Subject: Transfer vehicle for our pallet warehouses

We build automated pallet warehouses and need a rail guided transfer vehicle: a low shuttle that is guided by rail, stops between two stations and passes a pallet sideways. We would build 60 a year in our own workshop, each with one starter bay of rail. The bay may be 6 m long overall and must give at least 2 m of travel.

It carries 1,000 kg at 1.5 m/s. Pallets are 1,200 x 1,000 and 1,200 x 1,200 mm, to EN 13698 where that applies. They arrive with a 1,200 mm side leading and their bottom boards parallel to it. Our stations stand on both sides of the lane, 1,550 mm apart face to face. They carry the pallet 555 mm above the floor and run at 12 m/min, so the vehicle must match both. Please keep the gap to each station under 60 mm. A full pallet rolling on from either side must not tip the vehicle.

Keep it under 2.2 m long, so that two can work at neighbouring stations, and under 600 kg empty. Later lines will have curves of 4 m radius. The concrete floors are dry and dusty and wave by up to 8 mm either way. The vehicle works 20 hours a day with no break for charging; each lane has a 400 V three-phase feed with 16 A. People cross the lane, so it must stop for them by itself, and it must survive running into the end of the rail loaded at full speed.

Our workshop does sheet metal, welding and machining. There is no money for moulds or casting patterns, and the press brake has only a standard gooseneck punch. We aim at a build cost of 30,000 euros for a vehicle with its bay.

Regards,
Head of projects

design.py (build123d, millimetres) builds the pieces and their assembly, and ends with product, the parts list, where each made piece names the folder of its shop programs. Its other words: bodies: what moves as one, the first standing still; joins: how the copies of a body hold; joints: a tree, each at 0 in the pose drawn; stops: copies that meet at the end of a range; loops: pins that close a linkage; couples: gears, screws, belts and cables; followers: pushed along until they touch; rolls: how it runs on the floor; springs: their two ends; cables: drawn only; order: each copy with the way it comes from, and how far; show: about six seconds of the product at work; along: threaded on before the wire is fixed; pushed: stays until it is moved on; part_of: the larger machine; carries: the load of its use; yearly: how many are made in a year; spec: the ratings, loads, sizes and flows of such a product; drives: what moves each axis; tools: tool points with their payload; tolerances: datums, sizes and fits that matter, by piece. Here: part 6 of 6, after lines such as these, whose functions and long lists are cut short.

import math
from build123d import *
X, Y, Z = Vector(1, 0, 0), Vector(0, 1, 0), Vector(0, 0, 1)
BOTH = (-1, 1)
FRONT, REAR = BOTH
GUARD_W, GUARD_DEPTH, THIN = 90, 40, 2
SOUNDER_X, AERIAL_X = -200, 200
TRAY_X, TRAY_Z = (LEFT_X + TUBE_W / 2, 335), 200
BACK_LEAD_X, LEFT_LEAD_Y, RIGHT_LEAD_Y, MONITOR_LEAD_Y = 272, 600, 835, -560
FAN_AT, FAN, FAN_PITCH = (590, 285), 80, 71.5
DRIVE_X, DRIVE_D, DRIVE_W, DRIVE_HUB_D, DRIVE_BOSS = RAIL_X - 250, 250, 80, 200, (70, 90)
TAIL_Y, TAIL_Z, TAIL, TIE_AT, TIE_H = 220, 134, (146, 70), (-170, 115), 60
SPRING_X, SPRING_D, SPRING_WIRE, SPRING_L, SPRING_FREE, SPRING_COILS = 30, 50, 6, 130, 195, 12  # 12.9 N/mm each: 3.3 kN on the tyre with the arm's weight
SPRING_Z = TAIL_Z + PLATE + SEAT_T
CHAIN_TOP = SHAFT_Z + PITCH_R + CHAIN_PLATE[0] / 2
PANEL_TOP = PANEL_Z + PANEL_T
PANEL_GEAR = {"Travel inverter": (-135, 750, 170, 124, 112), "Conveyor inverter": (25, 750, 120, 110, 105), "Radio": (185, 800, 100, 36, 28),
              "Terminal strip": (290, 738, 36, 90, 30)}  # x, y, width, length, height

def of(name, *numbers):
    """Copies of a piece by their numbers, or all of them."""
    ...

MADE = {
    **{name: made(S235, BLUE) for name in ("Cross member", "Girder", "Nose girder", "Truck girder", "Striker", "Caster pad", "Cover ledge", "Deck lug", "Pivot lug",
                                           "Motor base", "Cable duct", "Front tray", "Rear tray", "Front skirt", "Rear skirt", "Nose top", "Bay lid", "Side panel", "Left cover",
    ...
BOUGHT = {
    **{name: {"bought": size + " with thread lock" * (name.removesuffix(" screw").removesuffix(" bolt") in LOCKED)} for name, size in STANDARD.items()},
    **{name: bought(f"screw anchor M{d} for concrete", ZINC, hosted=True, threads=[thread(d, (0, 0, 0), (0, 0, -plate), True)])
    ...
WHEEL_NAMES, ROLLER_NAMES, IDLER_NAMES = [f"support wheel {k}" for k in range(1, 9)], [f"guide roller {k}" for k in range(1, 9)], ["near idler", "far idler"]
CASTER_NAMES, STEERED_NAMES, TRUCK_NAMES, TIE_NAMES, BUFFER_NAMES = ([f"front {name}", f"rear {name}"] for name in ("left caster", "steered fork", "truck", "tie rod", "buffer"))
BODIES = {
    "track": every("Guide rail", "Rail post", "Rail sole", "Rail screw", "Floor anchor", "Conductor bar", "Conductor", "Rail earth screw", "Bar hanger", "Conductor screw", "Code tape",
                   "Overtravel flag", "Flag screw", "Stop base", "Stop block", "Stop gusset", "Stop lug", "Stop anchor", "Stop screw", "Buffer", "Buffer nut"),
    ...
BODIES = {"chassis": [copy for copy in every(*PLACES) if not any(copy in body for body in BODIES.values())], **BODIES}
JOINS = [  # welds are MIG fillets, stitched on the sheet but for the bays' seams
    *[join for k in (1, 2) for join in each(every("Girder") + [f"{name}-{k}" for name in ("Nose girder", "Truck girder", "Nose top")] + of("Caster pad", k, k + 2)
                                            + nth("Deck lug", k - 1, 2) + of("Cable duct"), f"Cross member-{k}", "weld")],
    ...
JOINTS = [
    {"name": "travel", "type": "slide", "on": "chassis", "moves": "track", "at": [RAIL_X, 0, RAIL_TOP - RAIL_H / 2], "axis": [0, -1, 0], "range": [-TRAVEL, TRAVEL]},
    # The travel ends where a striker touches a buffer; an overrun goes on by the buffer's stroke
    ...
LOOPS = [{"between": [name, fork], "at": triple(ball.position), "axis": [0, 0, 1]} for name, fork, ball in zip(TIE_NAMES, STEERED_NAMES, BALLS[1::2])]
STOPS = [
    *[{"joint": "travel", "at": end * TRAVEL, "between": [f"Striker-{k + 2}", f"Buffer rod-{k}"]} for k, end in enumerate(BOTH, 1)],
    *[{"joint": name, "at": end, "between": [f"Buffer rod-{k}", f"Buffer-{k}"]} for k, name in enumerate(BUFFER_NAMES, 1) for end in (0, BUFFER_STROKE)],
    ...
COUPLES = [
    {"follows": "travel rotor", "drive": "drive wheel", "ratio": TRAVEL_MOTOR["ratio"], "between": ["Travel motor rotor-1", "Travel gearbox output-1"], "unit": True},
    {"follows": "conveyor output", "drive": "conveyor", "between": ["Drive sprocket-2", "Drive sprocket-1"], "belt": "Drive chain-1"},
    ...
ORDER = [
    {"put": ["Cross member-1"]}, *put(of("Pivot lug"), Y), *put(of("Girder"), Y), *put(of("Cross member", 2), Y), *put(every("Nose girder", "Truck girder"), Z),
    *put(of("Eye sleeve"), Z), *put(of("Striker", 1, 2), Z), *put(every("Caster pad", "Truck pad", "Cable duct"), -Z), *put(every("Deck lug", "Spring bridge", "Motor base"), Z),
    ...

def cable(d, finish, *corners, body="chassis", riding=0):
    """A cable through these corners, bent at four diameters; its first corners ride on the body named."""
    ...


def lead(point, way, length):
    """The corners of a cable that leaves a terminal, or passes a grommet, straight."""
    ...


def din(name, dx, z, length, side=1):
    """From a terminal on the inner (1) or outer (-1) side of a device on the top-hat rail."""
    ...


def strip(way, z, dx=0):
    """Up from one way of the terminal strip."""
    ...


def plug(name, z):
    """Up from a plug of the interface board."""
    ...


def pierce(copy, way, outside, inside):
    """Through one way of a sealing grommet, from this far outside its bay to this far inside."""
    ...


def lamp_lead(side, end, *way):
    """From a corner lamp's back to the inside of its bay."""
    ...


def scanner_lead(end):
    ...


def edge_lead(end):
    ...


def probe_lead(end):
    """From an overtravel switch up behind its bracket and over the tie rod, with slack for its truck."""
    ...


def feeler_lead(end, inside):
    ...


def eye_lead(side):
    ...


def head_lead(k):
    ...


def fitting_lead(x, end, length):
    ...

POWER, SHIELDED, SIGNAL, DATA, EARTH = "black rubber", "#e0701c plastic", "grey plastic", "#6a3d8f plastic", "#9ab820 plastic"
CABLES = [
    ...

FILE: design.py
    cable(5, SIGNAL, *feeler_lead(FRONT, 62), (-80, -595, 298), *din("Controller", 28, 266, 88)[::-1]),
    *[cable(5, DATA, *head_lead(k), (-60, -615 - 8 * side, 322 - 9 * side), *din("Controller", 50 + 8 * side, 270, 30)[::-1]) for k, side in enumerate(BOTH)],
    # Rear end
    cable(5, SIGNAL, *fitting_lead(0, REAR, 20), (60, 825, 300), (250, 825, 300), *strip(7, 300, -9)[::-1]),
    cable(6, SIGNAL, *scanner_lead(REAR), (40, 600, 270), (150, 620, 275), (250, 645, 300), *strip(2, 300, -9)[::-1]),
    cable(4, SIGNAL, *edge_lead(REAR), (120, 612, 225), (290, 660, 275), *strip(1, 275, -9)[::-1]),
    cable(4, SIGNAL, *probe_lead(REAR), *pierce("Tray grommet-3", 1, 30, 112), *strip(3, 312, -9)[::-1], body="rear truck", riding=4),
    cable(4, SIGNAL, *lamp_lead(-1, REAR, "Tray grommet-4", 1, 70, 90), (-150, 630, 210), (327, 733, 210), (327, 733, 290), *strip(4, 290)[::-1]),
    cable(4, SIGNAL, *lamp_lead(1, REAR, "Lamp grommet-2", 0, 30, 45), (290, RIGHT_LEAD_Y, 275), *strip(8, 275, 9)[::-1]),
    cable(4, SIGNAL, *plug("rear lamps", 270), *strip(5, 270, -9)[::-1]),
    *[cable(1.6, colour, *lead((TRAY_X[1] - THIN - 15, FAN_AT[0] + FAN / 2, z), Y, 40), *strip(way, z, 9)[::-1]) for way, z, colour in ((2, 268, "red plastic"), (3, 272, "black plastic"))],
    cable(4, SIGNAL, *fitting_lead(SOUNDER_X, REAR, 20), (-190, 826, 348), (150, 800, 348), *plug("sounder", 335)[::-1]),
    cable(3, POWER, *fitting_lead(AERIAL_X, REAR, 40), (AERIAL_X, 806, PANEL_TOP + PANEL_GEAR["Radio"][4])),
    cable(5, SIGNAL, *feeler_lead(REAR, 70), *plug("feeler", 290)[::-1]),
    *[cable(5, SIGNAL, *eye_lead(side), *plug(name, 330)[::-1]) for side, name in zip(BOTH, ("left eye", "right eye"))],
]


def run_to(y):
    return {"travel": y, "drive wheel": -math.degrees(2 * y / DRIVE_D)}


RUN = 900
product = {
    "name": "Rail guided transfer vehicle",
    "yearly": 60,
    "part_of": "automated pallet warehouse",  # its floor takes the anchors of the rail
    "pieces": {**{name: {"folder": name.lower().replace(" ", "_").replace("-", "_"), **piece} for name, piece in MADE.items()}, **BOUGHT},
    "bodies": BODIES,
    "joins": JOINS,
    "joints": JOINTS,
    "stops": STOPS,
    "loops": LOOPS,
    "couples": COUPLES,
    "followers": [{"joint": "collector spring", "between": ["Carbon shoe-1", "Conductor-1"], "toward": 1},
                  {"joint": "collector float", "between": ["Shoe holder-1", "Conductor bar-1"], "pushed": True}],
    "springs": [{"copy": f"Preload spring-{k}", "from": ["swing arm", [DRIVE_X + s * SPRING_X, TAIL_Y, SPRING_Z]], "to": ["chassis", [DRIVE_X + s * SPRING_X, TAIL_Y, SPRING_Z + SPRING_L]]}
                for k, s in enumerate(BOTH, 1)],
    "drives": [{"joint": "drive wheel", "by": ["Travel motor stator-1", "Travel motor rotor-1"], "rated": 175, "peak": 300, "speed": 690, "brake": True},
               {"joint": "conveyor", "by": ["Conveyor motor stator-1", "Conveyor motor rotor-1"], "rated": 175, "peak": 280, "speed": 222, "brake": True}],
    "tools": [{"on": "Wear strip-1", "at": [0, 0, CHAIN_TOP], "payload_kg": 1000}],  # the pallet rides on both chains, which the strips carry
    "carries": [{"on": of("Wear strip"), "newtons": 9810}],
    "tolerances": {"together": [["Head plate", "Near beam"], ["Head plate", "Far beam"]]},
    "cables": CABLES,
    "order": ORDER,
    "rolls": {"along": [0, 1, 0], "wheels": [["drive wheel", "Drive tyre-1"], *map(list, zip(WHEEL_NAMES, of("Wheel tyre")))], "driven_by": "drive wheel"},
    "show": [{"move": run_to(RUN), "seconds": 1.5}, {"move": {"conveyor": 330}, "seconds": 1.5},
             {"move": {**run_to(RUN - 200), **dict.fromkeys(CASTER_NAMES, 180)}, "seconds": 0.7}, {"move": run_to(-RUN), "seconds": 1.8}, {"move": {"conveyor": 0}, "seconds": 1.5}],
    "spec": {"grams": 535000,  # 500 kg for the vehicle and 35 kg for the rail, both estimates
             "volts": 400, "watts": 3800, "loads": [{"joint": "drive wheel", "newton_metres": 130}, {"joint": "conveyor", "newton_metres": 105}]},
}
